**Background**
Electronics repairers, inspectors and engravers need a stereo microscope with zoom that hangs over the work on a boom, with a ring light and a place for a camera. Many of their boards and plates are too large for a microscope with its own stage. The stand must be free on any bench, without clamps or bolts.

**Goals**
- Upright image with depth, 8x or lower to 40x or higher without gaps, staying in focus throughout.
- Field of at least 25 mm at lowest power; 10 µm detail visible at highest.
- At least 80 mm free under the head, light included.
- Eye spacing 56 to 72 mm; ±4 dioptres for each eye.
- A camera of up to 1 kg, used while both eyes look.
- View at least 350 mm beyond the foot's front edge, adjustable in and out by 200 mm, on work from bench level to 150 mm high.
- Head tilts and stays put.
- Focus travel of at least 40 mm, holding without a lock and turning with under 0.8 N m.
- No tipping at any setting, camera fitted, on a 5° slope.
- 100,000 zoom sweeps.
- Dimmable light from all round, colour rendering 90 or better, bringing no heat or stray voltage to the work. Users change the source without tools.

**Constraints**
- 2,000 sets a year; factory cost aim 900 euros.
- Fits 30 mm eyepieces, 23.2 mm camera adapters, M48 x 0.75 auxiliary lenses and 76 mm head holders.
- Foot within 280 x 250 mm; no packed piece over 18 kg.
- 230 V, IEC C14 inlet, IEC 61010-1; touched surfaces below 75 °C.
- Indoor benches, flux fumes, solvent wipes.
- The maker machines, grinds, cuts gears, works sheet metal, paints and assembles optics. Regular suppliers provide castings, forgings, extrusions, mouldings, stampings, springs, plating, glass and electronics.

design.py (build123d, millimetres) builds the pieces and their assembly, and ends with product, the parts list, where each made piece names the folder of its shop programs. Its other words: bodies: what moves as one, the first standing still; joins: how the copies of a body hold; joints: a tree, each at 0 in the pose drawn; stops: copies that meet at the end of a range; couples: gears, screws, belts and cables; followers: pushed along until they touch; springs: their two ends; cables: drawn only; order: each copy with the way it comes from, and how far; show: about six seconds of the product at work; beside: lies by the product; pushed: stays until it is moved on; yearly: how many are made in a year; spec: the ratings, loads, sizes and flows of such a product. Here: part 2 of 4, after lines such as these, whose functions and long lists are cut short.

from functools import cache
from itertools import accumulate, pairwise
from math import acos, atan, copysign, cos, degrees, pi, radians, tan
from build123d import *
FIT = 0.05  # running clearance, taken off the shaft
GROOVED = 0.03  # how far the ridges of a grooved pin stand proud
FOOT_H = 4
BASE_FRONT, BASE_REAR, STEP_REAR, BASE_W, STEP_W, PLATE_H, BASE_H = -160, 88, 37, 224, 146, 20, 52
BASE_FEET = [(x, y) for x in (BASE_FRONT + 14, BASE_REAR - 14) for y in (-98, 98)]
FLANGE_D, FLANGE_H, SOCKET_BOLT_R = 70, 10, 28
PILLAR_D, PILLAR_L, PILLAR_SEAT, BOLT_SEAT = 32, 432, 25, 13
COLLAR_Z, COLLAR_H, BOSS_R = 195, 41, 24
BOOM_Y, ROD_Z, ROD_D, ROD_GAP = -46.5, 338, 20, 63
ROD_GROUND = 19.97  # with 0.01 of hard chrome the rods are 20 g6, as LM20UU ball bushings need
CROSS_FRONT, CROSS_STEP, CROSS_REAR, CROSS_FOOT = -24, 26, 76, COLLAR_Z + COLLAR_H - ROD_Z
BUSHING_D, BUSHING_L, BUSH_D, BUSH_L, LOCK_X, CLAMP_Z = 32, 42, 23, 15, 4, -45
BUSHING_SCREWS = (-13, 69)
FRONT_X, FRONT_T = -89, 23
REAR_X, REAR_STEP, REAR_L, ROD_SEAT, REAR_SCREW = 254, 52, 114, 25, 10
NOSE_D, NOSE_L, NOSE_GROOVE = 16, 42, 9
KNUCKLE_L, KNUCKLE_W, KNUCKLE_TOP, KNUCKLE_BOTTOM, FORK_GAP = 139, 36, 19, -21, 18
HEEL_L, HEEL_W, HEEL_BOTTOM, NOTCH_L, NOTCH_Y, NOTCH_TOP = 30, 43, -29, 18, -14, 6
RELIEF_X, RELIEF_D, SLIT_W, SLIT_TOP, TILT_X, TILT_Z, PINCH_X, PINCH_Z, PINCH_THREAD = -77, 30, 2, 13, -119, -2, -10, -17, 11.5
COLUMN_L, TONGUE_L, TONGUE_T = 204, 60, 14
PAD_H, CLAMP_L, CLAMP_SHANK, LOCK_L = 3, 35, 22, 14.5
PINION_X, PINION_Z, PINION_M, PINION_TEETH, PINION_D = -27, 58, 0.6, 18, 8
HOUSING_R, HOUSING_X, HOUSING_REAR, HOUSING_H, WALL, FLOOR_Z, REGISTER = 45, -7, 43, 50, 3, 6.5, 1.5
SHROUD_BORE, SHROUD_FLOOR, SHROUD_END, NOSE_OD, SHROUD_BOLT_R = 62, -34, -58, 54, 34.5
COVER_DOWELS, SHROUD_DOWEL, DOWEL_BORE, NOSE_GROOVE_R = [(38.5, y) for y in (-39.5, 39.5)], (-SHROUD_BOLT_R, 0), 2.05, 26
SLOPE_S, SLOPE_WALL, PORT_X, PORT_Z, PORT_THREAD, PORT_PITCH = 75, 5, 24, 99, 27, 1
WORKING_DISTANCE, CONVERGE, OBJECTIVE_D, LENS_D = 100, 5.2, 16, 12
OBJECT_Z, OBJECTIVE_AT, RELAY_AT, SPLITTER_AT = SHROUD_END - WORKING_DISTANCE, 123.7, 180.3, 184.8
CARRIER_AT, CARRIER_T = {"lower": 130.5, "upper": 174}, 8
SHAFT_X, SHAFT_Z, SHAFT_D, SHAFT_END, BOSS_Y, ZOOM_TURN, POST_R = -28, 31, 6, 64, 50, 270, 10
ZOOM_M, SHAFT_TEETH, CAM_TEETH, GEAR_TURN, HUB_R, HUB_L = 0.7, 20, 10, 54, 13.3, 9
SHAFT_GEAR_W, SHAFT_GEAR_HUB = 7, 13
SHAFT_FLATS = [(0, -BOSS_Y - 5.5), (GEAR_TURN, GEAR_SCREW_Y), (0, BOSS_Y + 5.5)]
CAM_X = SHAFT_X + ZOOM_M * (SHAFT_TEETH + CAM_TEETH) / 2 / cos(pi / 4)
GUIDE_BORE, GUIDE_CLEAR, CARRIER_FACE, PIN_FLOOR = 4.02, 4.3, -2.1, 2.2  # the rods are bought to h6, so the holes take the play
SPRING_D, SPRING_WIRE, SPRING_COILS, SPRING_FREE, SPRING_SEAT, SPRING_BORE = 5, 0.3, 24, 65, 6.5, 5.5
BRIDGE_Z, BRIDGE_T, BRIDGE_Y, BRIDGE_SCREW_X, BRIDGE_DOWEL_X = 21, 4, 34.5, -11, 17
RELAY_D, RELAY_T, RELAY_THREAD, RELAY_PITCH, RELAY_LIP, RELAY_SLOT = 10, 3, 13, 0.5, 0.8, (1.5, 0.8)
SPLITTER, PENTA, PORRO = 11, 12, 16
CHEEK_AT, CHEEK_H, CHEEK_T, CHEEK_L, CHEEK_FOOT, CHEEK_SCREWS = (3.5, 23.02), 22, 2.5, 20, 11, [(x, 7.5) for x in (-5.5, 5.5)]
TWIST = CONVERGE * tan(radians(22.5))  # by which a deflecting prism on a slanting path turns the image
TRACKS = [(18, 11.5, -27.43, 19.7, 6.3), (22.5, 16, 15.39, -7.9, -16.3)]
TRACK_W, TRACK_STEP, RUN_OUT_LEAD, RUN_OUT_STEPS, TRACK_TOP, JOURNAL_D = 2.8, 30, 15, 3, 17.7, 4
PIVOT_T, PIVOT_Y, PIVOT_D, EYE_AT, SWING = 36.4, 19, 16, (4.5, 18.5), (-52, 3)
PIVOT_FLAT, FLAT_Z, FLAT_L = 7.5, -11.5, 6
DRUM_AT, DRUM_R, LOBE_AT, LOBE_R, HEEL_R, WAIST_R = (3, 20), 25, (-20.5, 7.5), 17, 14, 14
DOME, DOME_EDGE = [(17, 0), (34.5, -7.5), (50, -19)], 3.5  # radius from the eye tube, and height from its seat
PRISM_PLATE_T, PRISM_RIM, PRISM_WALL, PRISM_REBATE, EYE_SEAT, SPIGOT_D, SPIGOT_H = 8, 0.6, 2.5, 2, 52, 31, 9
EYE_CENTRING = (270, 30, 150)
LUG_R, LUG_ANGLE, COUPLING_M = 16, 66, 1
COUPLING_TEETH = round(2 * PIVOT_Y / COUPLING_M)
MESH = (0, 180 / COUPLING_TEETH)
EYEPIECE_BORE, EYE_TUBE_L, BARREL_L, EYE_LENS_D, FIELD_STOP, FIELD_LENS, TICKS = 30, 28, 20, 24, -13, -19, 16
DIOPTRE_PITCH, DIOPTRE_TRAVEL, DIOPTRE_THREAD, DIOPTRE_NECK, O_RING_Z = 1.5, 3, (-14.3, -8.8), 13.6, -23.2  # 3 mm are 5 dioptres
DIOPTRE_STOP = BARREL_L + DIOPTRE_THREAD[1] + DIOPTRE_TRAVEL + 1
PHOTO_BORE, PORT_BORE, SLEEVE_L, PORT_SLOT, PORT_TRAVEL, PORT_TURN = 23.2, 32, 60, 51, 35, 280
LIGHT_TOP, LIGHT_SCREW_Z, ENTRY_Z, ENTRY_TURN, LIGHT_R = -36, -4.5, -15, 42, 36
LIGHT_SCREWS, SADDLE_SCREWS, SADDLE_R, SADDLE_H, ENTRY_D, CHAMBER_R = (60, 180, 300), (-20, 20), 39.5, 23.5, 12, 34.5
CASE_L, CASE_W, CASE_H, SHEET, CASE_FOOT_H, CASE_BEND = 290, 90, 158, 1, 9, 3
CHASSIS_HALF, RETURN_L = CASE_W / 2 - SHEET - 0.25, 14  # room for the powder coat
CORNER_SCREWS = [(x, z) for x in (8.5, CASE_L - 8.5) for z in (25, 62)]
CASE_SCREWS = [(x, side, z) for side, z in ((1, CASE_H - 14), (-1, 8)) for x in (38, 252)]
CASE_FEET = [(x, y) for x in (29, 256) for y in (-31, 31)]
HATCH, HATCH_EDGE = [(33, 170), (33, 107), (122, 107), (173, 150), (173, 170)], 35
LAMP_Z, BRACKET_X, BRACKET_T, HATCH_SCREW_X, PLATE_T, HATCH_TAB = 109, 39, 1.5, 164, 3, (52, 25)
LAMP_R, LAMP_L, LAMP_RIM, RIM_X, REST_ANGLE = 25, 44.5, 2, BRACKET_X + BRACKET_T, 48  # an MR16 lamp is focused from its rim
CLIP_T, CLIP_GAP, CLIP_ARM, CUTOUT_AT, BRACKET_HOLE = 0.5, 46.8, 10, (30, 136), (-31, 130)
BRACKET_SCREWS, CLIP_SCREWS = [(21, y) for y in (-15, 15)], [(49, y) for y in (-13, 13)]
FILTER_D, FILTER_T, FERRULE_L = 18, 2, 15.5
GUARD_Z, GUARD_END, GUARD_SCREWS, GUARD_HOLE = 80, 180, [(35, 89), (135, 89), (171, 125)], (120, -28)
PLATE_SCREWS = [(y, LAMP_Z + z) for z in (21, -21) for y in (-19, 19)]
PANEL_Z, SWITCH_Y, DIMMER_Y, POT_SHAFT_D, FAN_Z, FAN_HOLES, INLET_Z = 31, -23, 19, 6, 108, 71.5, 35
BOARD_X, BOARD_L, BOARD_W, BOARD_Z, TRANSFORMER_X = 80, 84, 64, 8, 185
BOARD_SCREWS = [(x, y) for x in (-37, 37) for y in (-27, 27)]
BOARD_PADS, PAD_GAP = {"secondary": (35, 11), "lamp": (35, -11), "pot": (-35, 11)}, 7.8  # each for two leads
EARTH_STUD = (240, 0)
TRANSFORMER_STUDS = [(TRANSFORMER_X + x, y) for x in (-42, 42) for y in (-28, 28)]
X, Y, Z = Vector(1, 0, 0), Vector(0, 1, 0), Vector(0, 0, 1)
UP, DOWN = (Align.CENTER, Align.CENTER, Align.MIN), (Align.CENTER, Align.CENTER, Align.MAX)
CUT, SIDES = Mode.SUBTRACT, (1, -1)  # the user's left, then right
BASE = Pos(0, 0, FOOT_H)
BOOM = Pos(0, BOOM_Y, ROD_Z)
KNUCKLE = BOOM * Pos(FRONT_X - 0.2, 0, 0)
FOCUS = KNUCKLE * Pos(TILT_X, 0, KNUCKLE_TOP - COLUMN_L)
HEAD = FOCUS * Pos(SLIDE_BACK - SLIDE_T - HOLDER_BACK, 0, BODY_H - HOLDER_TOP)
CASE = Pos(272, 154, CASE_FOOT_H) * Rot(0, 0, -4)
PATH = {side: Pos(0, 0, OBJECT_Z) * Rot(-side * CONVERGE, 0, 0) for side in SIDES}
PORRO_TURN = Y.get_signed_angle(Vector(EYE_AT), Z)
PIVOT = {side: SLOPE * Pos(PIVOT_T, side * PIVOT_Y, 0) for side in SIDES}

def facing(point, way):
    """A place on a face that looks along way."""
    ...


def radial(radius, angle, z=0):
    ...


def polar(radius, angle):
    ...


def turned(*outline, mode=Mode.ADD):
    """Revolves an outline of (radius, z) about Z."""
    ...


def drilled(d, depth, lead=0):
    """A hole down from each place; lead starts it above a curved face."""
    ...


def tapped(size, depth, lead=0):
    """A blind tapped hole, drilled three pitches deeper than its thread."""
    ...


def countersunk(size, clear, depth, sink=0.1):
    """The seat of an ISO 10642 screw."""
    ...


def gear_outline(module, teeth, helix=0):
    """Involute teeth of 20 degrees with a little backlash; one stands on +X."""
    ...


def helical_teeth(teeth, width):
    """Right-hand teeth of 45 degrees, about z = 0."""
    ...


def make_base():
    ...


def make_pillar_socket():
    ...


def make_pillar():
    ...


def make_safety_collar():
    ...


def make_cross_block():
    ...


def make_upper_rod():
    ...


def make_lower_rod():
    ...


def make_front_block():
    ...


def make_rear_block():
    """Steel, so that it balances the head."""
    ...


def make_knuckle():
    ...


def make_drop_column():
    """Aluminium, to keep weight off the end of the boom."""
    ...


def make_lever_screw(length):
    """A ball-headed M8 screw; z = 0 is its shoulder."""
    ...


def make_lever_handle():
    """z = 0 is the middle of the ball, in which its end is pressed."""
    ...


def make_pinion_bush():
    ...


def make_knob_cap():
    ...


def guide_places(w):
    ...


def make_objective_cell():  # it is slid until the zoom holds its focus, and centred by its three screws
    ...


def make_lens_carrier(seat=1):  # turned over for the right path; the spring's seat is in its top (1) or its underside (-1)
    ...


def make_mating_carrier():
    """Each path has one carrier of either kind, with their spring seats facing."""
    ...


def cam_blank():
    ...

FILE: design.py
def track_stations(start, first, last):
    """A track's (height, angle) at each step. Its lead changes by a constant ratio through the zoom and a step beyond, and then eases to that of the run-out."""
    steps = ZOOM_TURN * SHAFT_TEETH // CAM_TEETH // TRACK_STEP
    zoom = [first * (last / first) ** ((k + 0.5) / steps) for k in range(-1, steps + 1)]
    run_out = lambda lead: [lead + (copysign(RUN_OUT_LEAD, lead) - lead) * (k + 1) / RUN_OUT_STEPS for k in range(RUN_OUT_STEPS)]
    heights = list(accumulate([lead * TRACK_STEP / 360 for lead in run_out(zoom[0])[::-1] + zoom + run_out(zoom[-1])], initial=0))
    return [(start + z - heights[RUN_OUT_STEPS + 1], 90 - TRACK_STEP * k) for k, z in enumerate(heights, -RUN_OUT_STEPS - 1)]


def make_zoom_cam():  # each track has two starts, one for each path
    with BuildPart() as cam:
        add(cam_blank())
        for outside, root, *law in TRACKS:
            section = Plane.XZ * Pos((root + outside + 1) / 4, 0) * Face.make_rect((outside + 1 - root) / 2, TRACK_W)
            grooves = []
            for ends in pairwise(track_stations(*law)):
                (low, angle), (high, onward) = sorted(ends)
                path = Edge.make_helix((high - low) * 360 / TRACK_STEP, high - low, root / 2, lefthand=onward < angle)
                grooves.append(Pos(0, 0, low) * Rot(0, 0, angle) * Solid.sweep(section, path, is_frenet=True))
            with PolarLocations(0, 2):
                add(grooves, mode=CUT)
        with Locations((6.6, 0, SHAFT_Z + 7.5)):  # the gear's flat
            Box(10, 10, 7, mode=CUT)
    return cam.part


def make_zoom_gear(teeth, width, bore, hub_d, hub_l, screw):  # crossed helical gear
    with BuildPart() as gear:
        add(helical_teeth(teeth, width))
        Cylinder(hub_d / 2, width / 2 + hub_l, align=UP)
        Hole(bore / 2)
        with Locations(radial(hub_d / 2, 0, width / 2 + hub_l / 2)):
            drilled(screw, hub_d / 2)
    return gear.part


def make_cam_gear():
    return make_zoom_gear(CAM_TEETH, 10, JOURNAL_D, 8, 5, 2)


def make_shaft_gear():
    return make_zoom_gear(SHAFT_TEETH, SHAFT_GEAR_W, SHAFT_D, 14, SHAFT_GEAR_HUB, 3)


def make_cross_shaft():
    r = (SHAFT_D - FIT) / 2
    with BuildPart() as shaft:
        turned((0, -SHAFT_END), (r - 0.4, -SHAFT_END), (r, 0.4 - SHAFT_END), (r, SHAFT_END - 0.4), (r - 0.4, SHAFT_END), (0, SHAFT_END))
        with Locations([Rot(0, 0, turn) * Pos(7.5, 0, z) for turn, z in SHAFT_FLATS]):
            Box(10, 10, 6, mode=CUT)
    return shaft.part


def bridge_outline():
    with BuildSketch() as outline:
        half = [(-18.5, 5), (-21.5, 8), (-21.5, 27), (-15, 38.5), (21, 38.5), (32, 8)]
        Polygon(*[(x, -y) for x, y in half], *half[::-1], align=None)
        fillet(outline.vertices(), 3)
    return outline.face()


def cheek_place(side):
    """The foot of a prism bracket's cheek, which lies along the deflecting prism's outer side."""
    return Pos(CHEEK_AT[0], side * CHEEK_AT[1], BRIDGE_Z + BRIDGE_T) * Rot(0, 0, 90 + side * (CONVERGE - 90))


def cheek_screws(z=0):
    return [cheek_place(side) * Pos(x, y, z) for side in SIDES for x, y in CHEEK_SCREWS]


def make_bridge():  # carries the rods, the cam, the relay cells and the prism brackets
    with BuildPart() as bridge:
        extrude(Pos(0, 0, BRIDGE_Z) * bridge_outline(), amount=BRIDGE_T, dir=Z)
        top, relays = BRIDGE_Z + BRIDGE_T, [PATH[side] * Pos(0, 0, RELAY_AT + 5) for side in SIDES]
        for d, places in ((3.4, [(BRIDGE_SCREW_X, side * BRIDGE_Y, top) for side in SIDES]), (2, [(BRIDGE_DOWEL_X, side * BRIDGE_Y, top) for side in SIDES]), (3, cheek_screws()),
                          (JOURNAL_D, [(CAM_X, 0, top)]), (RELAY_THREAD, relays), (GUIDE_BORE, guide_places(SPLITTER_AT + 2))):
            with Locations(places):
                drilled(d, 10)
    return bridge.part


def make_relay_cell():
    """Screwed up or down by its slots until the image is sharp at the lowest zoom, and locked with varnish; ten degrees move the lens 0.014."""
    bore, r, (width, depth) = RELAY_D / 2, RELAY_THREAD / 2, RELAY_SLOT
    with BuildPart() as cell:
        turned((bore - 0.5, -RELAY_LIP), (r, -RELAY_LIP), (r, RELAY_T - 0.4), (r - 0.4, RELAY_T), (bore, RELAY_T), (bore, 0), (bore - 0.5, 0))
        with Locations((0, 0, RELAY_T)):
            Box(2 * RELAY_THREAD, width, depth, align=DOWN, mode=CUT)
    return cell.part


def prism_bracket_section():
    lean = lambda y, z: (y + z * tan(radians(CONVERGE)), z)
    with BuildSketch() as section:
        Polygon((0, 0), (CHEEK_FOOT, 0), (CHEEK_FOOT, CHEEK_T), lean(CHEEK_T, CHEEK_T), lean(CHEEK_T, CHEEK_H), lean(0, CHEEK_H), align=None)
        fillet(section.vertices().sort_by_distance((CHEEK_T, CHEEK_T))[0], 1)
    return section.face()


def make_prism_bracket():  # the prisms are cemented to its cheek; it shifts and turns in its wide holes to aim them
    with BuildPart() as bracket:
        extrude(Plane.YZ * prism_bracket_section(), amount=CHEEK_L / 2, both=True)
        with Locations([(x, y, CHEEK_T) for x, y in CHEEK_SCREWS]):
            drilled(3.8, CHEEK_T)
    return bracket.part


def zoom_knob_moulding():
    with BuildPart() as knob:
        turned((HUB_R + 0.04, 0), (16, 0), (15.2, 19), (14.2, 20), (0, 20), (0, 18), (HUB_R - 0.6, 18), (HUB_R - 0.4, HUB_L), (HUB_R - 0.04, HUB_L))
        with Locations(Rot(0, 0, 15)), PolarLocations(17.6, 12), Locations((0, 0, 8)):
            Cone(2.8, 3.6, 13, align=UP, mode=CUT)
        with Locations(Rot(0, 0, ZOOM_TURN / 6)), PolarLocations(16.05, 9, angular_range=ZOOM_TURN, endpoint=True), Locations(Pos(0, 0, 1.5) * Rot(0, -2.6, 0) * Rot(0, 0, 45)):
            Box(0.6, 0.6, 20, align=UP, mode=CUT)  # the scale's ticks
    return knob.part


def make_zoom_knob():
    with BuildPart() as knob:
        add(zoom_knob_moulding())
        with Locations(radial(16, 0, 5)):
            drilled(3.2, 4)
    return knob.part


def make_knob_hub():  # knurled into a zoom knob; it takes the set screw and the stop pin
    with BuildPart() as hub:  # the knurl is drawn smooth
        turned((SHAFT_D / 2, 0), (HUB_R, 0), (HUB_R, HUB_L - 0.6), (HUB_R - 0.3, HUB_L), (SHAFT_D / 2, HUB_L))
        with Locations(radial(HUB_R, 0, 5)):
            drilled(3, HUB_R)
        with Locations((-POST_R, 0, HUB_L)):
            drilled(3, HUB_L)
    return hub.part


def prism_plan(inset=0):
    """The left housing's: a drum round the eye tube, a wide lobe that blends into it, and a straight inner side along the pivot."""
    lobe = Vector(LOBE_AT)
    inward = lobe.normalized().rotate(Axis.Z, degrees(acos((HEEL_R - LOBE_R) / lobe.length)))
    with BuildSketch() as plan:
        with Locations(DRUM_AT):
            Circle(DRUM_R)
        with Locations(LOBE_AT):
            Circle(LOBE_R)
        fillet(plan.vertices().sort_by_distance((-20, 25))[0], WAIST_R)
        Circle(HEEL_R)
        Polygon(lobe, lobe + inward * LOBE_R, inward * HEEL_R, (0, 0), align=None)
        fillet(plan.vertices().sort_by_distance((HEEL_R, -4))[0], DRUM_R)
        if inset:
            offset(amount=-inset)
    return plan.face()


def prism_shape(wall=0):
    dome = [(r, EYE_SEAT + z - 1.2 * wall) for r, z in DOME]
    with BuildPart(mode=Mode.PRIVATE) as crown:
        with BuildSketch(Plane.XZ):
            with BuildLine():
                Polyline(dome[0], (0, dome[0][1]), (0, 0), (dome[-1][0], 0), dome[-1])
                ThreePointArc(*dome)
            make_face()
        revolve(axis=Axis.Z)
    with BuildPart() as shape:
        extrude(Pos(0, 0, PRISM_RIM) * prism_plan(wall), amount=EYE_SEAT, dir=Z, taper=1.5)
        add(Pos(*EYE_AT) * crown.part, mode=Mode.INTERSECT)
        fillet(shape.faces().sort_by_distance((*LOBE_AT, EYE_SEAT))[0].outer_wire().edges(), DOME_EDGE - wall)
    return shape.part


@cache
def prism_casting():
    with BuildPart() as casting:
        add(prism_shape())
        with Locations((*EYE_AT, EYE_SEAT - 4)):
            Cone(SPIGOT_D / 2 + 0.7, SPIGOT_D / 2 + 0.3, SPIGOT_H + 4, align=UP)
            Cone(12.3, 11.7, SPIGOT_H + 4, align=UP, mode=CUT)
        add(prism_shape(PRISM_WALL), mode=CUT)
    return casting.part


def plate_screws(side):
    """On the housing's wall, around the eye tube and on the lobe."""
    return [Pos(x, side * y) * radial(r - 0.1, side * angle, PRISM_PLATE_T / 2) for (x, y), r, angle in ((DRUM_AT, DRUM_R, 105), (DRUM_AT, DRUM_R, -15), (LOBE_AT, LOBE_R, 225))]


def make_left_prism_housing():
    with BuildPart() as housing:
        add(prism_casting())
        with BuildSketch(Plane.XY.offset(EYE_SEAT)):
            with Locations(EYE_AT):
                Circle(20)
                Circle(SPIGOT_D / 2, mode=CUT)
        extrude(amount=SPIGOT_H, mode=CUT)
        extrude(prism_plan(PRISM_REBATE), amount=PRISM_PLATE_T, dir=Z, mode=CUT)  # the plate's seat
        with Locations(plate_screws(1)):
            countersunk(2, 2.4, 4, sink=0.3)
    return housing.part


def make_right_prism_housing():
    return make_left_prism_housing().mirror(Plane.XZ)


def prism_plate_outline():
    return prism_plan(PRISM_REBATE + FIT)


def porro_corners():
    """The plan of the left Porro prism's middle glass, with y toward the eye tube. Its far face is turned by half the twist, and its way out by all of it."""
    half, eye = PORRO / 2, Vector(0, Vector(EYE_AT).length)
    way_out = [eye + Vector(-half, y).rotate(Axis.Z, -TWIST) for y in (-half, half + 0.3)]
    return [Vector(-3 * half, half), Vector(-half, -half), Vector(-half, half), *way_out, way_out[1] - polar(22.6, 45 - TWIST / 2)]


def fence_pins():
    """Two pins on the Porro prism's near face and one on its far face set it on the plate."""
    apex, near, *_, far, far_apex = porro_corners()
    touching = lambda a, b, share: a + (b - a) * share + (b - a).normalized().cross(Z)
    return [pin.rotate(Axis.Z, PORRO_TURN) for pin in (touching(apex, near, 0.1), touching(apex, near, 0.8), touching(far, far_apex, 0.15))]


def make_prism_plate():  # turned over for the right side
    with BuildPart() as plate:
        with BuildSketch():
            add(prism_plate_outline())
            Circle(PIVOT_D / 2, mode=CUT)
            with BuildLine(mode=Mode.PRIVATE) as swing:  # the slot's ends stop the swing
                CenterArc((0, 0), LUG_R, LUG_ANGLE - SWING[1] + 0.9, SWING[1] - SWING[0] - 1.8)
            SlotArc(swing.edge(), 3.5, mode=CUT)
            with Locations(fence_pins()):
                Circle(1, mode=CUT)
        extrude(amount=PRISM_PLATE_T)
        with Locations(plate_screws(1)):
            tapped(2, 7.5)
    return plate.part


def make_prism_pivot():
    journal, seat = (PIVOT_D - FIT) / 2, (PIVOT_D + 0.05) / 2
    with BuildPart() as pivot:
        turned((6, -14), (journal - 0.4, -14), (journal, -13.6), (journal, 0.2), (seat, 0.8), (seat, PRISM_PLATE_T), (10, PRISM_PLATE_T), (10, PRISM_PLATE_T + 1), (6, PRISM_PLATE_T + 1))
        with Locations((-PIVOT_FLAT - 5, 0, FLAT_Z)):  # the flat by which the gear's screw drives it
            Box(10, 10, FLAT_L, mode=CUT)
    return pivot.part


def make_coupling_gear():  # makes the two prism housings swing together
    with BuildPart() as gear:
        extrude(gear_outline(COUPLING_M, COUPLING_TEETH), amount=3, dir=Z)
        Cylinder(12, 8, align=UP)
        Hole(PIVOT_D / 2)
        with Locations(radial(12, 180, 5.5)):
            drilled(3, 6)
    return gear.part


def make_eye_tube():
    bore, seat, end = EYEPIECE_BORE / 2, SPIGOT_D / 2 + 0.5, EYE_TUBE_L  # takes 30 mm eyepieces
    with BuildPart() as tube:
        turned((seat + 0.4, 0), (18.5, 0), (19, 7), (20.5, 10), (20.5, 21), (19.8, 21), (19.8, 22), (20.5, 22), (20.5, end - 0.4), (20.1, end),
               (bore + 0.4, end), (bore, end - 0.4), (bore, SPIGOT_H + 0.5), (seat, SPIGOT_H + 0.5), (seat, 0.4))
        with Locations(radial(20.5, 180, end - 3)):
            drilled(2.5, 7)
        with Locations([radial(19, angle, 5) for angle in EYE_CENTRING]):  # they centre it on its spigot
            drilled(2.5, 5)
    return tube.part

def make_eyepiece_barrel():
    spigot, top, step, bore = (EYEPIECE_BORE - FIT) / 2, BARREL_L, BARREL_L - DIOPTRE_TRAVEL, DIOPTRE_NECK + 0.25
    with BuildPart() as barrel:  # the 20 mm field stop
        turned((10, FIELD_STOP - 0.5), (spigot - 0.5, FIELD_STOP - 0.5), (spigot, FIELD_STOP), (spigot, 0), (20.6, 0), (21, 0.4), (21, step), (18.7, top), (17.7, top), (17.7, step),
               (15.2, step), (15.2, DIOPTRE_STOP - 1.4), (15, DIOPTRE_STOP - 1.4), (15, 2.5), (14.25, 2.5), (14.25, 1), (bore, 0.3), (bore, FIELD_STOP + 0.5), (10, FIELD_STOP + 0.5))
        with Locations(radial(21, 90, DIOPTRE_STOP)):
            drilled(2, 7)
    return barrel.part


def make_dioptre_ring():
    bore, (low, high) = EYE_LENS_D / 2, DIOPTRE_THREAD
    with BuildPart() as ring:  # a single-start thread
        turned((bore, low + 3), (13, low + 3), (13, low), (14.1, low), (15, low + 0.9), (15, high), (DIOPTRE_NECK, high), (DIOPTRE_NECK, 0),
               (17.5, 0), (17.5, 8.5), (19.5, 8.5), (19.5, 13.5), (18.5, 14.5), (12.5, 14.5), (11, 13), (11, 12), (bore, 12))
        with PolarLocations(17.75, TICKS):
            Cylinder(0.5, 4.5, align=UP, mode=CUT)
    return ring.part


def make_field_lens_cell():  # its O-ring rubs in the barrel, and keeps the dioptre setting
    bore, r, top, end = EYE_LENS_D / 2, DIOPTRE_NECK, DIOPTRE_THREAD[0], O_RING_Z - 1.8
    with BuildPart() as cell:
        turned((11.3, end), (r, end), (r, O_RING_Z - 0.7), (13, O_RING_Z - 0.7), (13, O_RING_Z + 0.7), (r, O_RING_Z + 0.7), (r, top), (12.97, top), (12.97, top + 2.8),
               (bore, top + 2.8), (bore, FIELD_LENS), (11.3, FIELD_LENS))
    return cell.part


def make_port_base():
    spigot, r = (PORT_BORE - FIT) / 2, PORT_THREAD / 2
    with BuildPart() as base:
        turned((11, -5.5), (r - 0.7, -5.5), (r, -4.8), (r, -2), (r - 0.8, -2), (r - 0.8, 0), (18, 0), (18, 6), (spigot, 6), (spigot, 14.5), (spigot - 0.5, 15), (11, 15))
    return base.part


def make_port_sleeve():
    bore, r = PORT_BORE / 2, 21.5
    with BuildPart() as sleeve:
        turned((bore + 0.4, 0), (r - 0.5, 0), (r, 0.5), (r, 7.5), (r - 0.4, 7.5), (r - 0.4, 8.5), (r, 8.5), (r, 10.5), (r - 0.4, 10.5), (r - 0.4, 11.5), (r, 11.5),
               (r, SLEEVE_L - 2.5), (r - 3, SLEEVE_L), (bore + 0.4, SLEEVE_L), (bore, SLEEVE_L - 0.4), (bore, 0.4))
        with BuildSketch(Plane.YZ):
            with Locations((0, PORT_SLOT - PORT_TRAVEL / 2)):
                SlotOverall(PORT_TRAVEL + 4, 4.4, rotation=90)
        extrude(amount=r, mode=CUT)
        with Locations(radial(r, 25, 4)):
            drilled(4, 7)
    return sleeve.part


def make_photo_tube():
    bore, piston = PHOTO_BORE / 2, (PORT_BORE - FIT) / 2  # takes 23.2 mm camera adapters
    with BuildPart() as tube:
        turned((10.5, -6), (piston - 0.5, -6), (piston, -5.5), (piston, 9.5), (piston - 0.5, 10), (13, 10), (13, 30), (bore, 30), (bore, 4), (10.5, 4))
        with Locations(radial(piston, 0)):
            drilled(4, 7)
    return tube.part


def make_port_cap():
    plug = PHOTO_BORE / 2
    with BuildPart() as cap:
        turned((0, 2.4), (12, 2.4), (12.2, 3), (13.4, 3), (13.76, 2.5), (13.8, 0), (plug + 0.25, 0), (plug + 0.2, -4), (plug - 0.4, -5), (plug - 1.4, -5), (plug - 1.6, 0.8), (0, 0.8))
    return cap.part


# Ring light: z = 0 is its top; the fibres turn and fan out in the chamber between core and shell, and leave by a slit of the bundle's area, 18 degrees inward

def make_ring_core():
    bore, seat = NOSE_OD / 2 + 0.25, CHAMBER_R - 0.03
    with BuildPart() as core:
        turned((bore, -27), (28.2, -27), (29, -24.5), (29, -8), (seat, -8), (seat, -2), (LIGHT_R, -2), (LIGHT_R, -1.6), (LIGHT_R - 1.6, 0), (bore + 0.5, 0), (bore, -0.5))
        with Locations([radial(CHAMBER_R, angle, LIGHT_SCREW_Z) for angle in LIGHT_SCREWS + SADDLE_SCREWS]):
            drilled(3, 8)
    return core.part


def make_ring_shell():
    with BuildPart() as shell:
        turned((28.4, -27), (31, -27), (32, -26), (32, -23), (LIGHT_R - 1, -23), (LIGHT_R, -22), (LIGHT_R, -2), (CHAMBER_R, -2), (CHAMBER_R, -21.5), (31, -21.5), (29.2, -24.5))
        with Locations([radial(LIGHT_R, angle, LIGHT_SCREW_Z) for angle in LIGHT_SCREWS + SADDLE_SCREWS]):
            drilled(3.4, 3)
        with Locations(radial(LIGHT_R, 0, ENTRY_Z)):
            drilled(ENTRY_D, 3)
    return shell.part


def entry_section():
    with BuildSketch() as section:
        with BuildLine(mode=Mode.PRIVATE) as strap:
            CenterArc((0, 0), (LIGHT_R + SADDLE_R) / 2, -26, 52)
        SlotArc(strap.edge(), SADDLE_R - LIGHT_R)
        with Locations((LIGHT_R + 1, 0)):
            Rectangle(19, 17, align=(Align.MIN, Align.CENTER))
        fillet(section.vertices().filter_by_position(Axis.X, LIGHT_R + 2, 60).filter_by(lambda corner: abs(corner.Y) > 8), 1)
    return section.face()


def make_entry_sleeve():  # a saddle, screwed through the shell to the core; the guide's sheath is bonded in its socket
    with BuildPart() as sleeve:
        extrude(entry_section(), amount=SADDLE_H, dir=-Z)
        with Locations(radial(LIGHT_R + 20, 0, ENTRY_Z)):
            drilled(13, 12)
            drilled(ENTRY_D, 22)
        with Locations([radial(SADDLE_R, angle, LIGHT_SCREW_Z) for angle in SADDLE_SCREWS]):
            countersunk(3, 3.4, 5)
    return sleeve.part


def make_guide_ferrule():
    with BuildPart() as ferrule:  # z = 0 is the socket's face
        turned((3, -FERRULE_L), (7, -FERRULE_L), (7.45, 0.5 - FERRULE_L), (7.45, 0), (10.5, 0), (10.5, 14), (9.5, 15), (6.5, 15), (6.5, 3), (3, 3))
    return ferrule.part


def make_guide_socket():
    seat, deep = FILTER_D / 2 + 0.2, FILTER_T + 0.2
    with BuildPart() as socket:  # the heat filter lies in its back, with room to grow
        turned((7.5, deep), (seat, deep), (seat, 0), (18, 0), (18, 17), (17, 18), (8, 18), (7.5, 17.5))
        with Locations([radial(18, angle, 10) for angle in (0, 120, 240)]):
            drilled(4, 12)
        with Locations(Rot(180, 0, 0)), PolarLocations(13, 3, start_angle=60):
            tapped(3, 7)
    return socket.part


def make_socket_plate():
    with BuildPart() as plate:
        with BuildSketch():
            RectangleRounded(58, 52, 8)
            Circle(8, mode=CUT)
            with Locations([(z - LAMP_Z, y) for y, z in PLATE_SCREWS]):
                Circle(1.7, mode=CUT)
        extrude(amount=PLATE_T)
        with Locations(Rot(180, 0, 0)), PolarLocations(13, 3, start_angle=60):
            countersunk(3, 3.4, PLATE_T)
    return plate.part


# Light box

def bent(plane, line, t, radius, length):
    """A strip of sheet folded along line, its middle plane, and extruded both ways from plane."""
    with BuildSketch(plane) as section:
        with BuildLine():
            FilletPolyline(*line, radius=radius + t / 2)
        trace(line_width=t)
    extrude(section.sketch, amount=length / 2, both=True)


def case_screws(inset=0):
    return [facing((x, side * (CASE_W / 2 - inset), z), side * Y) for x, side, z in CASE_SCREWS]


def far_screws(places, y):
    return [facing((x, y, z), Y) for x, z in places]


def make_chassis():
    mid, half, top = SHEET / 2, CHASSIS_HALF, CASE_H - SHEET - 0.3
    near, far, side_top = mid - half, half - mid - SHEET - 0.15, top - CASE_BEND
    with BuildPart() as chassis:
        bent(Plane.XZ.offset(-(near + far) / 2), [(mid, top), (mid, mid), (CASE_L - mid, mid), (CASE_L - mid, top)], SHEET, SHEET, far - near - 3 * SHEET)
        for x, back in ((mid, RETURN_L), (CASE_L - mid, CASE_L - RETURN_L)):  # the end walls' return flanges; the far ones are screwed to the far wall
            bent(Plane.XY.offset((side_top + 3.5) / 2), [(back, near), (x, near), (x, far), (back, far)], SHEET, SHEET, side_top - 3.5)
        bent(Plane.YZ.offset(CASE_L / 2), [(near, 15), (near, mid), (half - mid, mid), (half - mid, side_top)], SHEET, SHEET, CASE_L - 2 * RETURN_L - 3)
        with Locations((CASE_L / 2, half - mid, side_top)):
            Box(CASE_L - 5, SHEET, side_top - 3.5, align=DOWN)
        with BuildSketch(Plane.YZ):  # front
            with Locations((0, LAMP_Z)):
                Circle(9)
            for d, places in ((4.2, PLATE_SCREWS[:2]), (3.8, PLATE_SCREWS[2:])):
                with Locations(places):
                    Circle(d / 2)
            with Locations((SWITCH_Y, PANEL_Z)):
                Rectangle(22.2, 30.2)
            with Locations((DIMMER_Y, PANEL_Z)):
                Circle(3.7)
        extrude(amount=SHEET, mode=CUT)
        with BuildSketch(Plane.YZ):  # the dimmer's scale
            with Locations((DIMMER_Y, PANEL_Z)), PolarLocations(11.5, 21, start_angle=-60, angular_range=300, endpoint=True):
                Rectangle(4, 0.3)
        extrude(amount=0.3, mode=CUT)
        with BuildSketch(Plane.YZ.offset(CASE_L)):  # rear
            with Locations((0, FAN_Z)):
                with GridLocations(7, 1, 9, 1):
                    SlotOverall(62, 4, rotation=90)
                with GridLocations(FAN_HOLES, FAN_HOLES, 2, 2):
                    Circle(2.6)
            with Locations((0, INLET_Z)):
                Rectangle(27.4, 31.4)
        extrude(amount=-SHEET, mode=CUT)
        with BuildSketch():  # floor
            for d, places in ((5.4, CASE_FEET), (4, [*TRANSFORMER_STUDS, EARTH_STUD]), (4.2, [(BOARD_X + x, y) for x, y in BOARD_SCREWS])):
                with Locations(places):
                    Circle(d / 2)
        extrude(amount=SHEET, mode=CUT)
        with Locations(case_screws()):
            drilled(4.2, 3)
        with Locations(far_screws(GUARD_SCREWS + CORNER_SCREWS, half)):
            drilled(3.8, SHEET)
        with Locations(far_screws(CORNER_SCREWS, far + mid)):
            drilled(4.2, SHEET)
    return chassis.part


def case_hood():
    y, z = (CASE_W - SHEET) / 2, CASE_H - SHEET / 2
    bent(Plane.YZ.offset(CASE_L / 2), [(-y, 0), (-y, z), (y, z), (y, CASE_H - 22)], SHEET, CASE_BEND, CASE_L)


def make_case_cover():
    with BuildPart() as cover:
        case_hood()
        with BuildSketch(Plane.XZ.offset(-HATCH_EDGE)):
            Polygon(*HATCH, align=None)
        extrude(amount=CASE_W, dir=-Y, mode=CUT)
        with Locations(case_screws()):
            drilled(3.8, SHEET)
        with BuildSketch(Plane.XY.offset(CASE_H)):
            with Locations((23, 0)):
                SlotOverall(38, 3.5, rotation=90)
        extrude(amount=-SHEET, mode=CUT)
    return cover.part


def make_lamp_hatch():
    with BuildPart() as hatch:
        case_hood()
        with BuildSketch(Plane.XZ.offset(0.4 - HATCH_EDGE)):
            Polygon(*[(x + 0.4 if x < 100 else x - 0.4, z) for x, z in HATCH], align=None)
        extrude(amount=CASE_W, dir=-Y, mode=Mode.INTERSECT)
        with BuildSketch(Plane.XZ):
            with Locations((90.5, 136)), GridLocations(7, 1, 8, 1):
                SlotOverall(27, 3.5, rotation=90)
        extrude(amount=CASE_W, both=True, mode=CUT)
        with BuildSketch(Plane.XY.offset(CASE_H)):
            with Locations((107, 0)), GridLocations(7, 34, 12, 2):
                SlotOverall(19, 3.5, rotation=90)
            with Locations((HATCH_SCREW_X, 0)):
                Circle(2.25)
        extrude(amount=-SHEET, mode=CUT)
        (x, y), z = HATCH_TAB, CASE_H - SHEET / 2
        with Locations((x, y - 1, z)):  # a tab that hooks under the cover
            Box(19, 20, 3, align=(Align.CENTER, Align.MIN, Align.CENTER), mode=CUT)
        bent(Plane.YZ.offset(x), [(y - 2, z), (y + 1, z), Vector(y + 1, z) + polar(15, -8)], SHEET, SHEET, 16)
    return hatch.part


def lamp_rests():
    return [(side * at.Y, LAMP_Z - at.X) for at in [polar(LAMP_R + 2.1, REST_ANGLE)] for side in SIDES]


def make_lamp_bracket():  # the lamp's rim lies against it, on two rests; its top flange is the hatch's front ledge
    x, low, high = BRACKET_X + BRACKET_T / 2, GUARD_Z + BRACKET_T / 2, CASE_H - SHEET - BRACKET_T / 2
    with BuildPart() as bracket:
        bent(Plane.XZ, [(x - 25, low), (x, low), (x, high), (x - 13, high)], BRACKET_T, BRACKET_T, 78)
        with Locations([(x, y, GUARD_Z + BRACKET_T) for x, y in BRACKET_SCREWS]):
            drilled(3.8, BRACKET_T)
        with BuildSketch(Plane.YZ.offset(BRACKET_X)):
            for d, places in ((44, [(0, LAMP_Z)]), (10, [BRACKET_HOLE]), (4.2, lamp_rests() + [(CUTOUT_AT[0], CUTOUT_AT[1] + side * 12) for side in SIDES])):
                with Locations(places):
                    Circle(d / 2)
        extrude(amount=BRACKET_T, mode=CUT)
    return bracket.part


def make_lamp_clip():  # its two arms press the lamp's rim on the bracket, and flare to let it in from above
    low, crest, toe = GUARD_Z + CLIP_T / 2, Vector(RIM_X + LAMP_RIM - 0.15, LAMP_Z), CLIP_SCREWS[0][0] - 4
    root = crest + polar((LAMP_Z - low) / cos(radians(30)), -60)
    with BuildPart() as clip:
        bent(Plane.XZ, [(toe, low), root, crest, crest + polar(11, 65)], CLIP_T, 4 * CLIP_T, CLIP_GAP + 2 * CLIP_ARM)
        with Locations((toe + 8, 0, GUARD_Z), (RIM_X, 0, GUARD_Z + 2)):
            Box(30, CLIP_GAP, 50, align=(Align.MIN, Align.CENTER, Align.MIN), mode=CUT)
        with Locations([(x, y, GUARD_Z + CLIP_T) for x, y in CLIP_SCREWS]):
            drilled(3.8, CLIP_T)
    return clip.part


def make_lamp_guard():
    """A tray that keeps fingers from the mains wiring while the hatch is off. It is screwed to the front and far walls; its near flange backs the hatch's skirt, and its top flange is the hatch's rear ledge."""
    mid, wall = SHEET / 2, CHASSIS_HALF - SHEET
    z, top, far = GUARD_Z - mid, CASE_H - SHEET - mid, wall - mid
    with BuildPart() as guard:
        bent(Plane.XZ, [(SHEET + mid, z + 15), (SHEET + mid, z), (GUARD_END, z), (GUARD_END, top), (HATCH_SCREW_X - 9, top)], SHEET, SHEET, 2 * wall - 4 * SHEET)
        bent(Plane.YZ.offset(89), [(mid - CHASSIS_HALF, HATCH[1][1] + 6), (mid - CHASSIS_HALF, z), (far, z), (far, z + 15)], SHEET, SHEET, 142)
        bent(Plane.XY.offset(GUARD_SCREWS[-1][1]), [(GUARD_END, 0), (GUARD_END, far), (GUARD_END - 15, far)], SHEET, SHEET, 40)
        with BuildSketch(Plane.YZ.offset(GUARD_END)):
            with Locations((0, LAMP_Z + 7)), GridLocations(7, 1, 10, 1):
                SlotOverall(54, 4, rotation=90)
        extrude(amount=SHEET, both=True, mode=CUT)
        with Locations(far_screws(GUARD_SCREWS, wall) + [facing((SHEET, y, z), -X) for y, z in PLATE_SCREWS[2:]] + [Pos(x, y, GUARD_Z) for x, y in BRACKET_SCREWS + CLIP_SCREWS]):
            drilled(4.2, SHEET)
        for d, place in ((10, (*GUARD_HOLE, GUARD_Z)), (5.4, (HATCH_SCREW_X, 0, CASE_H - SHEET))):
            with Locations(place):
                drilled(d, SHEET)
    return guard.part


def make_dimmer_board():
    with BuildPart() as board:
        with BuildSketch():
            Rectangle(BOARD_L, BOARD_W)
            with Locations(BOARD_SCREWS):
                Circle(1.6, mode=CUT)
            with Locations(*BOARD_PADS.values()), GridLocations(1, PAD_GAP, 1, 2):
                Circle(1, mode=CUT)
        extrude(amount=1.6)
    return board.part


def make_dimmer_knob():
    bore = POT_SHAFT_D / 2 + 0.05
    with BuildPart() as knob:
        turned((bore, 0), (6.7, 0), (6.7, 15), (5.8, 16), (0, 16), (0, 13), (bore, 13))
        with Locations(radial(6.7, 0, 6)):
            drilled(3, 6)
    return knob.part


# Bought parts

@cache
def make_screw(standard, size, length):
    """The origin is on the face that bears, or on top of a set screw or countersunk screw."""
    r, tip, pan = size / 2, 0.12 * size, 0.98 * size
    cap, key = {2: (1.9, 1.3), 2.5: (2.25, 1.5), 3: (2.75, 2), 4: (3.5, 2.5), 5: (4.25, 3), 6: (5, 4), 8: (6.5, 5), 10: (8, 6)}[size]
    head, top, key, deep = {
        "ISO4762": ([(r, 0), (cap, 0), (cap, 0.9 * size), (cap - 0.1 * size, size)], size, 1.25 * key, 0.55 * size),
        "ISO7045": ([(r, 0), (pan, 0), (pan, 0.35 * size), (0.58 * size, 0.8 * size)], 0.8 * size, 0.2 * size, 0.45 * size),
        "ISO10642": ([(r, -0.62 * size), (1.12 * size, 0)], 0, key, 0.44 * size),
        "ISO4026": ([(r, 0)], 0, r, 0.39 * length),
    }[standard]
    with BuildPart() as screw:
        turned((0, -length), (r - tip, -length), (r, tip - length), *head, (0, top))
        with BuildSketch(Plane.XY.offset(top)):
            if standard == "ISO7045":
                Rectangle(size, key)
                Rectangle(key, size)
            else:
                RegularPolygon(key / 2, 6, major_radius=False)
        extrude(amount=-deep, mode=CUT)
    return screw.part


@cache
def make_tube(bore, outside, length):
    """Washers, bushes, standoffs and, with no bore, pins and pads."""
    with BuildPart() as tube:
        turned((bore / 2, 0), (outside / 2, 0), (outside / 2, length), (bore / 2, length))
    return tube.part


@cache
def make_dowel(d, length):
    with BuildPart() as dowel:
        Cylinder(d / 2, length, align=UP)
        chamfer(dowel.edges().filter_by(GeomType.CIRCLE), d / 10)
    return dowel.part


@cache
def make_half_grooved_pin():
    """2 x 8; the half from z = 0 is grooved, and the other smooth."""
    ridge, plain = 1 + GROOVED / 2, 0.99
    with BuildPart() as pin:
        turned((0, 0), (0.8, 0), (ridge, 0.2), (ridge, 4), (plain, 4), (plain, 7.8), (0.8, 8), (0, 8))
    return pin.part


@cache
def make_nut(size, flats, height):
    with BuildPart() as nut:
        with BuildSketch():
            RegularPolygon(flats / 2, 6, major_radius=False)
            Circle(size / 2, mode=CUT)
        extrude(amount=height)
    return nut.part


def make_lock_nut():
    with BuildPart() as nut:
        add(make_nut(8, 13, 6.8))
        turned((4, 6.8), (6.1, 6.8), (6.1, 8.3), (5.2, 9.2), (4, 9.2))
    return nut.part


@cache
def make_clinch_nut(size):
    shank, body, height = {3: (2.1, 3.15, 1.5), 4: (2.7, 3.95, 2)}[size]
    with BuildPart() as nut:
        turned((size / 2, -0.9), (shank, -0.9), (shank, 0), (body, 0), (body, height), (size / 2, height))
    return nut.part


@cache
def make_hand_screw(size, length, d, height, flutes=24, flute_r=0.45, sunk=0, hub=0):
    """Knurled screws, and star and fluted knobs, which have a hub under the grip."""
    with BuildPart() as screw:
        turned((0, -length), (0.38 * size, -length), (size / 2, 0.12 * size - length), (size / 2, 0), *([(size, 0), (size, hub)] if hub else []),
               (0.46 * d, hub), (d / 2, hub + 0.04 * d), (d / 2, hub + height - 0.06 * d), (0.44 * d, hub + height), (0, hub + height))
        with PolarLocations(d / 2 + flute_r - (sunk or 0.3), flutes):
            Cylinder(flute_r, hub + height, align=UP, mode=CUT)
    return screw.part


@cache
def make_lens(d, thickness, sag, both=False):  # a doublet is drawn as one piece of glass
    """Flat on z = 0; the other face bulges by sag, or is hollow. With both, it is mirrored about z = 0."""
    with BuildPart() as lens:
        with BuildSketch(Plane.XZ):
            with BuildLine():
                Polyline((0, thickness + sag), (0, 0), (d / 2 - 0.03, 0), (d / 2 - 0.03, thickness))
                TangentArc((0, thickness + sag), (d / 2 - 0.03, thickness), tangent=(1, 0))
            make_face()
        revolve(axis=Axis.Z)
        if both:
            mirror(about=Plane.XY)
    return lens.part


@cache
def make_block(length, width, height):
    with BuildPart() as block:
        Box(length, width, height, align=UP)
    return block.part


def make_beam_splitter():
    reach, half = Vector(PORT_X, -(SPLITTER_AT + SPLITTER) * tan(radians(CONVERGE))), SPLITTER / 2
    with BuildPart() as splitter:  # the folding face is ground askew, to send the slanting beam straight up; drawn square
        with BuildSketch(Plane.XZ.rotated((0, 0, X.get_signed_angle(reach, Z)))):
            Polygon((-half, 0), (reach.length - half, 0), (reach.length + half, SPLITTER), (-half, SPLITTER), align=None)
        extrude(amount=half, both=True)
        split(bisect_by=Plane.XZ.rotated((0, 0, CONVERGE)).offset(-PENTA / 2))  # a flat for the bracket
    return splitter.part


def make_deflecting_prism():
    """It stands square on its path, and is turned so that the beam leaves along the pivot's axis."""
    with BuildPart() as prism:
        with BuildSketch(Plane.XZ):
            Polygon((-PENTA / 2, 0), (PENTA / 2, 0), (14.5, 20.5), align=None)
        extrude(amount=PENTA / 2, both=True)
    return prism.part


def make_porro_prism(side):
    """Three cemented prisms, which erect the image, turn it back by the deflecting prism's twist, and carry it from the pivot to the eye tube."""
    half = PORRO / 2
    with BuildPart() as porro:
        with BuildSketch():
            Polygon(*porro_corners(), align=None)
        extrude(amount=PORRO, dir=Z)
        for place, z in ((Pos(), 0), (Pos(0, Vector(EYE_AT).length) * Rot(0, 0, -TWIST), PORRO)):
            with BuildSketch(place * Plane.XZ.location):
                Polygon((-half, 0), (half, z), (-half, PORRO), align=None)
            extrude(amount=half, both=True)
        with Locations((half, 0, 0)):  # the knife edge is ground off, to clear the housing
            Box(3, PORRO, 3, mode=CUT)
    left = porro.part.rotate(Axis.Z, PORRO_TURN)
    return left if side > 0 else left.mirror(Plane.XZ)


def make_fibre_ring():
    with BuildPart() as fibres:
        turned((28.22, -27), (28.38, -27), (29.18, -24.5), (30.98, -21.47), (CHAMBER_R - 0.03, -21.47), (CHAMBER_R - 0.03, -8.03), (29.02, -8.03), (29.02, -24.5))
    return fibres.part


def make_case_foot():
    with BuildPart() as foot:
        turned((2.2, 0), (11, 0), (9.5, -CASE_FOOT_H), (4.5, -CASE_FOOT_H), (4.5, -4), (2.2, -4))
    return foot.part


def make_cable_bush():
    with BuildPart() as bush:
        turned((4, -4), (4.7, -4), (5.04, -2), (5.04, 0), (6.5, 0), (6.5, 1.2), (4, 1.2))
    return bush.part

def make_lamp():
    """MR16; z = 0 is its base, with the GX5.3 pins below."""
    with BuildPart() as lamp:
        turned((0, 0), (6, 0), (7, 12), (16, 22), (21.5, 34), (23, LAMP_L - LAMP_RIM), (LAMP_R, LAMP_L - LAMP_RIM), (LAMP_R, LAMP_L), (21.5, LAMP_L), (19.5, 34), (14, 23.5), (4, 14), (4, 28), (0, 31))
        with GridLocations(5.3, 1, 2, 1):
            Cylinder(0.75, 6, align=DOWN)
    return lamp.part


def make_lamp_holder():
    """A plug on two leads; z = 0 is the lamp's base."""
    with BuildPart() as holder:
        Cylinder(8.5, 11, align=DOWN)
        with GridLocations(5.3, 1, 2, 1):
            drilled(1.5, 7)
    return holder.part


def make_thermal_switch():
    """A round body with two tabs, on a strap with holes 24 apart."""
    with BuildPart() as switch:
        with BuildSketch():
            SlotOverall(31, 8)
            with GridLocations(24, 1, 2, 1):
                Circle(1.7, mode=CUT)
        extrude(amount=2)
        Cylinder(8, 11, align=UP)
        with Locations((0, 0, 11)), GridLocations(10, 1, 2, 1):
            Box(0.8, 4.8, 7, align=UP)
    return switch.part


def make_transformer():
    with BuildPart() as transformer:
        with BuildSketch():
            Rectangle(96, 70)
            with Locations([(x - TRANSFORMER_X, y) for x, y in TRANSFORMER_STUDS]):
                Circle(2.4, mode=CUT)
        extrude(amount=1.5)
        Box(60, 84, 72, align=UP)
        with Locations((0, 0, 38)):
            Box(92, 42, 44)
        with Locations((0, 0, 60)), GridLocations(82, 20, 2, 2):
            Box(0.8, 6.3, 8, align=UP)
    return transformer.part


def make_fan():
    with BuildPart() as fan:
        with BuildSketch():
            RectangleRounded(80, 80, 4)
            Circle(38, mode=CUT)
            Circle(17)
            with PolarLocations(27, 7):
                Rectangle(24, 4, rotation=20)
            with GridLocations(FAN_HOLES, FAN_HOLES, 2, 2):
                Circle(2, mode=CUT)
        extrude(amount=25)
    return fan.part


def make_panel_unit(width, height, depth, tabs, mouth):
    """The mains switch and the inlet, which snap into the panel at z = 0."""
    with BuildPart() as unit:
        Box(width + 3, height + 3, 2.5, align=UP)
        Box(width, height, depth, align=DOWN)
        with Locations([(x, y, -depth) for x, y in tabs]):
            Box(6.3, 0.8, 8, align=DOWN)
        with Locations((0, 0, 2.5)):
            Box(*mouth, align=DOWN, mode=CUT)
        with Locations((0, 0, -SHEET)), GridLocations(1, height, 1, 2):
            Box(8, 1.2, 3, align=DOWN)
    return unit.part


def make_rocker():
    with BuildPart() as rocker:
        with BuildSketch(Plane.YZ):
            Polygon((-11, -1), (0, -4), (10.5, -3), (11, 8), (0, 4.3), (-11, 3.5), align=None)
        extrude(amount=8.4, both=True)
    return rocker.part


def make_potentiometer():
    """z = 0 bears on the back of the panel."""
    with BuildPart() as pot:
        turned((0, -10), (12, -10), (12, 0), (3.5, 0), (3.5, 5), (3.02, 5), (3.02, -4), (0, -4))
        with Locations((0, 14, -6)), GridLocations(7, 1, 3, 1):
            Box(2.5, 8, 0.5)
    return pot.part


def make_pot_shaft():
    with BuildPart() as shaft:
        turned((0, -4), (POT_SHAFT_D / 2, -4), (POT_SHAFT_D / 2, 18), (0, 18))
        with Locations((6.5, 0, 5.2)):
            Box(10, 10, 14, align=UP, mode=CUT)
    return shaft.part


def make_cord_connector():
    """IEC C13, angled; z = 0 is the inlet's panel."""
    with BuildPart() as connector:
        with Locations((0, 0, -13.5)):
            Box(24.06, 16, 16, align=UP)
        with Locations((0, 0, 2.5)):
            Box(26, 19, 22, align=UP)
        with Locations(facing((0, 0, 15), X)):
            Cone(8, 5, 38, align=UP)
    return connector.part


def make_mains_plug():
    """SN 441011: line and neutral 19 apart, and the earth 5 off their line."""
    with BuildPart() as plug:
        Box(34, 30, 18, align=UP)
        fillet(plug.edges(), 4)
        with Locations([facing((-17, y, z), -X) for y, z in ((-9.5, 7), (9.5, 7), (0, 12))]):
            Cylinder(2, 18, align=UP)
    return plug.part


# Places of pieces that several lines share

ALONG_X, NEAR = Rot(0, 90, 0), Rot(90, 0, 0)  # z turned to +x, and to the near side
LEVERS = [KNUCKLE * Pos(TILT_X, -KNUCKLE_W / 2, TILT_Z) * NEAR * Rot(0, 0, -17), KNUCKLE * Pos(PINCH_X, NOTCH_Y, PINCH_Z) * NEAR * Rot(0, 0, 137),
          BOOM * Pos(LOCK_X, -ROD_GROUND / 2 - PAD_H - LOCK_L, -ROD_GAP) * NEAR * Rot(0, 0, 209)]
PINION = [FOCUS * Pos(PINION_X, 0, PINION_Z) * Rot(-90 * side, 0, 0) for side in SIDES]
SHAFT = [HEAD * Pos(SHAFT_X, 0, SHAFT_Z) * Rot(0, -ZOOM_TURN / 2, 0) * Rot(-90 * side, 0, 0) for side in SIDES]
CAM = HEAD * Pos(CAM_X, 0, 0)
CARRIERS = [HEAD * PATH[side] * Pos(0, 0, w) * Rot(90 - 90 * side, 0, 0) for w in CARRIER_AT.values() for side in SIDES]
SPRINGS = [HEAD * place for place in guide_places(CARRIER_AT["lower"] + CARRIER_T / 2 - SPRING_SEAT)[2::3]]
DOWELS = [Pos(*SHROUD_DOWEL, REGISTER - 4.2), *[facing((BRIDGE_DOWEL_X, side * BRIDGE_Y, BRIDGE_Z + BRIDGE_T + 0.5), -Z) for side in SIDES],
          *[facing((x, y, HOUSING_H + 4.5), -Z) for x, y in COVER_DOWELS]]
PRISMS = [HEAD * PIVOT[side] for side in SIDES]
COUPLINGS = [place * Pos(0, 0, -SLOPE_WALL - 0.6) * Rot(180, 0, turn) for place, turn in zip(PRISMS, MESH)]
EYES = [place * Pos(EYE_AT[0], side * EYE_AT[1], EYE_SEAT) for side, place in zip(SIDES, PRISMS)]
DIOPTRES = [place * Pos(0, 0, EYE_TUBE_L + BARREL_L) for place in EYES]
PORT = HEAD * Pos(PORT_X, 0, PORT_Z) * Rot(0, 0, PORT_TURN)
SLEEVE = PORT * Pos(0, 0, 6)
LIGHT = HEAD * Pos(0, 0, LIGHT_TOP) * Rot(0, 0, ENTRY_TURN)
ENTRY = LIGHT * radial(LIGHT_R, 0, ENTRY_Z)
PLATE = CASE * Pos(0, 0, LAMP_Z) * Rot(0, -90, 0) * Rot(0, 0, 180)
FERRULE = PLATE * Pos(0, 0, PLATE_T + 18)
FRONT, BACK = Rot(0, -90, 0) * Rot(0, 0, -90), Rot(0, 90, 0) * Rot(0, 0, 90)  # upright on a panel of the light box
SWITCH, INLET = CASE * Pos(0, SWITCH_Y, PANEL_Z) * FRONT, CASE * Pos(CASE_L, 0, INLET_Z) * BACK
DIMMER, FAN = CASE * Pos(SHEET, DIMMER_Y, PANEL_Z) * FRONT, CASE * Pos(CASE_L - SHEET, 0, FAN_Z) * FRONT
DIMMER_SHAFT = DIMMER * Rot(0, 0, -90)
HOLDER, CUTOUT = CASE * Pos(RIM_X + LAMP_L, 0, LAMP_Z) * FRONT, CASE * Pos(BRACKET_X, *CUTOUT_AT) * Rot(0, -90, 0)
STUDS = [*TRANSFORMER_STUDS, EARTH_STUD]
BOARD, TRANSFORMER = CASE * Pos(BOARD_X, 0, BOARD_Z), CASE * Pos(TRANSFORMER_X, 0, SHEET)
PLUG = Pos(545, 395, 0) * Rot(0, 0, -55)
SWITCH_TABS, INLET_TABS = [(x, y) for x in (-5, 5) for y in (-7, 7)], [(-8, 6), (8, 6), (0, -8)]

if __name__ == "__main__":
    cap, pan, sunk, grub = (lambda size, length, kind=kind: make_screw(kind, size, length) for kind in ("ISO4762", "ISO7045", "ISO10642", "ISO4026"))
    handle, clamp_screw, pinion_bush, knob_cap = make_lever_handle(), make_lever_screw(CLAMP_L), make_pinion_bush(), make_knob_cap()
    cell, carrier, zoom_knob, prism_plate, pivot, coupling = make_objective_cell(), make_lens_carrier(), make_zoom_knob(), make_prism_plate(), make_prism_pivot(), make_coupling_gear()
    eye_tube, barrel, dioptre_ring, case_foot, deflector, knob_hub = make_eye_tube(), make_eyepiece_barrel(), make_dioptre_ring(), make_case_foot(), make_deflecting_prism(), make_knob_hub()
    star_knob, rod_r, pillar_r = make_hand_screw(8, 15, 38, 11, 6, 9, 4, hub=9), ROD_GROUND / 2, (PILLAR_D - FIT) / 2
    prism_bracket, field_cell, relay_cell, pin, mating_carrier = make_prism_bracket(), make_field_lens_cell(), make_relay_cell(), make_half_grooved_pin(), make_mating_carrier()
    rod_ends = [(FRONT_X + FRONT_T / 2, 0), (FRONT_X + FRONT_T / 2, -ROD_GAP), (REAR_X + REAR_STEP + REAR_SCREW, 0), (REAR_X + REAR_SCREW, -ROD_GAP)]
    assembly = Compound(children=[
        BASE * make_base(),  # Base-1
        *[BASE * Pos(x, y, -FOOT_H) * make_block(19, 19, FOOT_H) for x, y in BASE_FEET],  # Base foot
        BASE * Pos(0, 0, BASE_H - FLANGE_H) * make_pillar_socket(),  # Pillar socket-1
        *[BASE * Pos(0, 0, BASE_H - 6) * place * cap(5, 14) for place in PolarLocations(SOCKET_BOLT_R, 3)],  # Socket screw
        BASE * Pos(0, 0, PILLAR_SEAT) * make_pillar(),  # Pillar-1
        BASE * facing((0, 0, BOLT_SEAT), -Z) * cap(10, 30),  # Pillar bolt-1
        Pos(0, 0, COLLAR_Z) * make_safety_collar(),  # Safety collar-1
        radial(pillar_r + 15, 0, COLLAR_Z + 20) * star_knob,  # Star knob-1
        radial(pillar_r + 6.3, 180, COLLAR_Z + 20) * grub(4, 6),  # Set screw M4-1
        BOOM * make_cross_block(),  # Cross block-1
        radial(pillar_r + 15, 90, ROD_Z + CLAMP_Z) * star_knob,  # Star knob-2
        *[BOOM * Pos(x, 0, 0) * ALONG_X * make_tube(ROD_D, BUSHING_D, BUSHING_L) for x in (CROSS_FRONT + 1, CROSS_REAR - 1 - BUSHING_L)],  # Ball bushing
        *[BOOM * Pos(x, -BUSHING_D / 2 - 6, 0) * NEAR * grub(4, 6) for x in BUSHING_SCREWS],  # Set screw M4
        *[BOOM * Pos(x, 0, -ROD_GAP) * ALONG_X * make_tube(ROD_D + 0.02, BUSH_D, BUSH_L) for x in (CROSS_FRONT, CROSS_STEP - BUSH_L)],  # Plain bush
        BOOM * Pos(FRONT_X, 0, 0) * ALONG_X * make_upper_rod(),  # Upper rod-1
        BOOM * Pos(FRONT_X, 0, -ROD_GAP) * ALONG_X * make_lower_rod(),  # Lower rod-1
        BOOM * Pos(FRONT_X, 0, 0) * make_front_block(),  # Front block-1
        BOOM * Pos(REAR_X, 0, 0) * make_rear_block(),  # Rear block-1
        *[BOOM * Pos(x, -rod_r - 12, z) * NEAR * grub(8, 12) for x, z in rod_ends],  # Rod screw
        KNUCKLE * make_knuckle(),  # Knuckle-1
        KNUCKLE * Pos(-NOSE_GROOVE, -14.7, 0) * NEAR * grub(5, 8),  # Retaining screw-1
        FOCUS * make_drop_column(),  # Drop column-1
        *[KNUCKLE * Pos(TILT_X, y, TILT_Z) * NEAR * make_tube(8.4, 34, 2) for y in (FORK_GAP / 2, -TONGUE_T / 2)],  # Friction washer
        *[place * clamp_screw for place in LEVERS[:2]],  # Clamp screw
        LEVERS[2] * make_lever_screw(LOCK_L),  # Lock screw-1
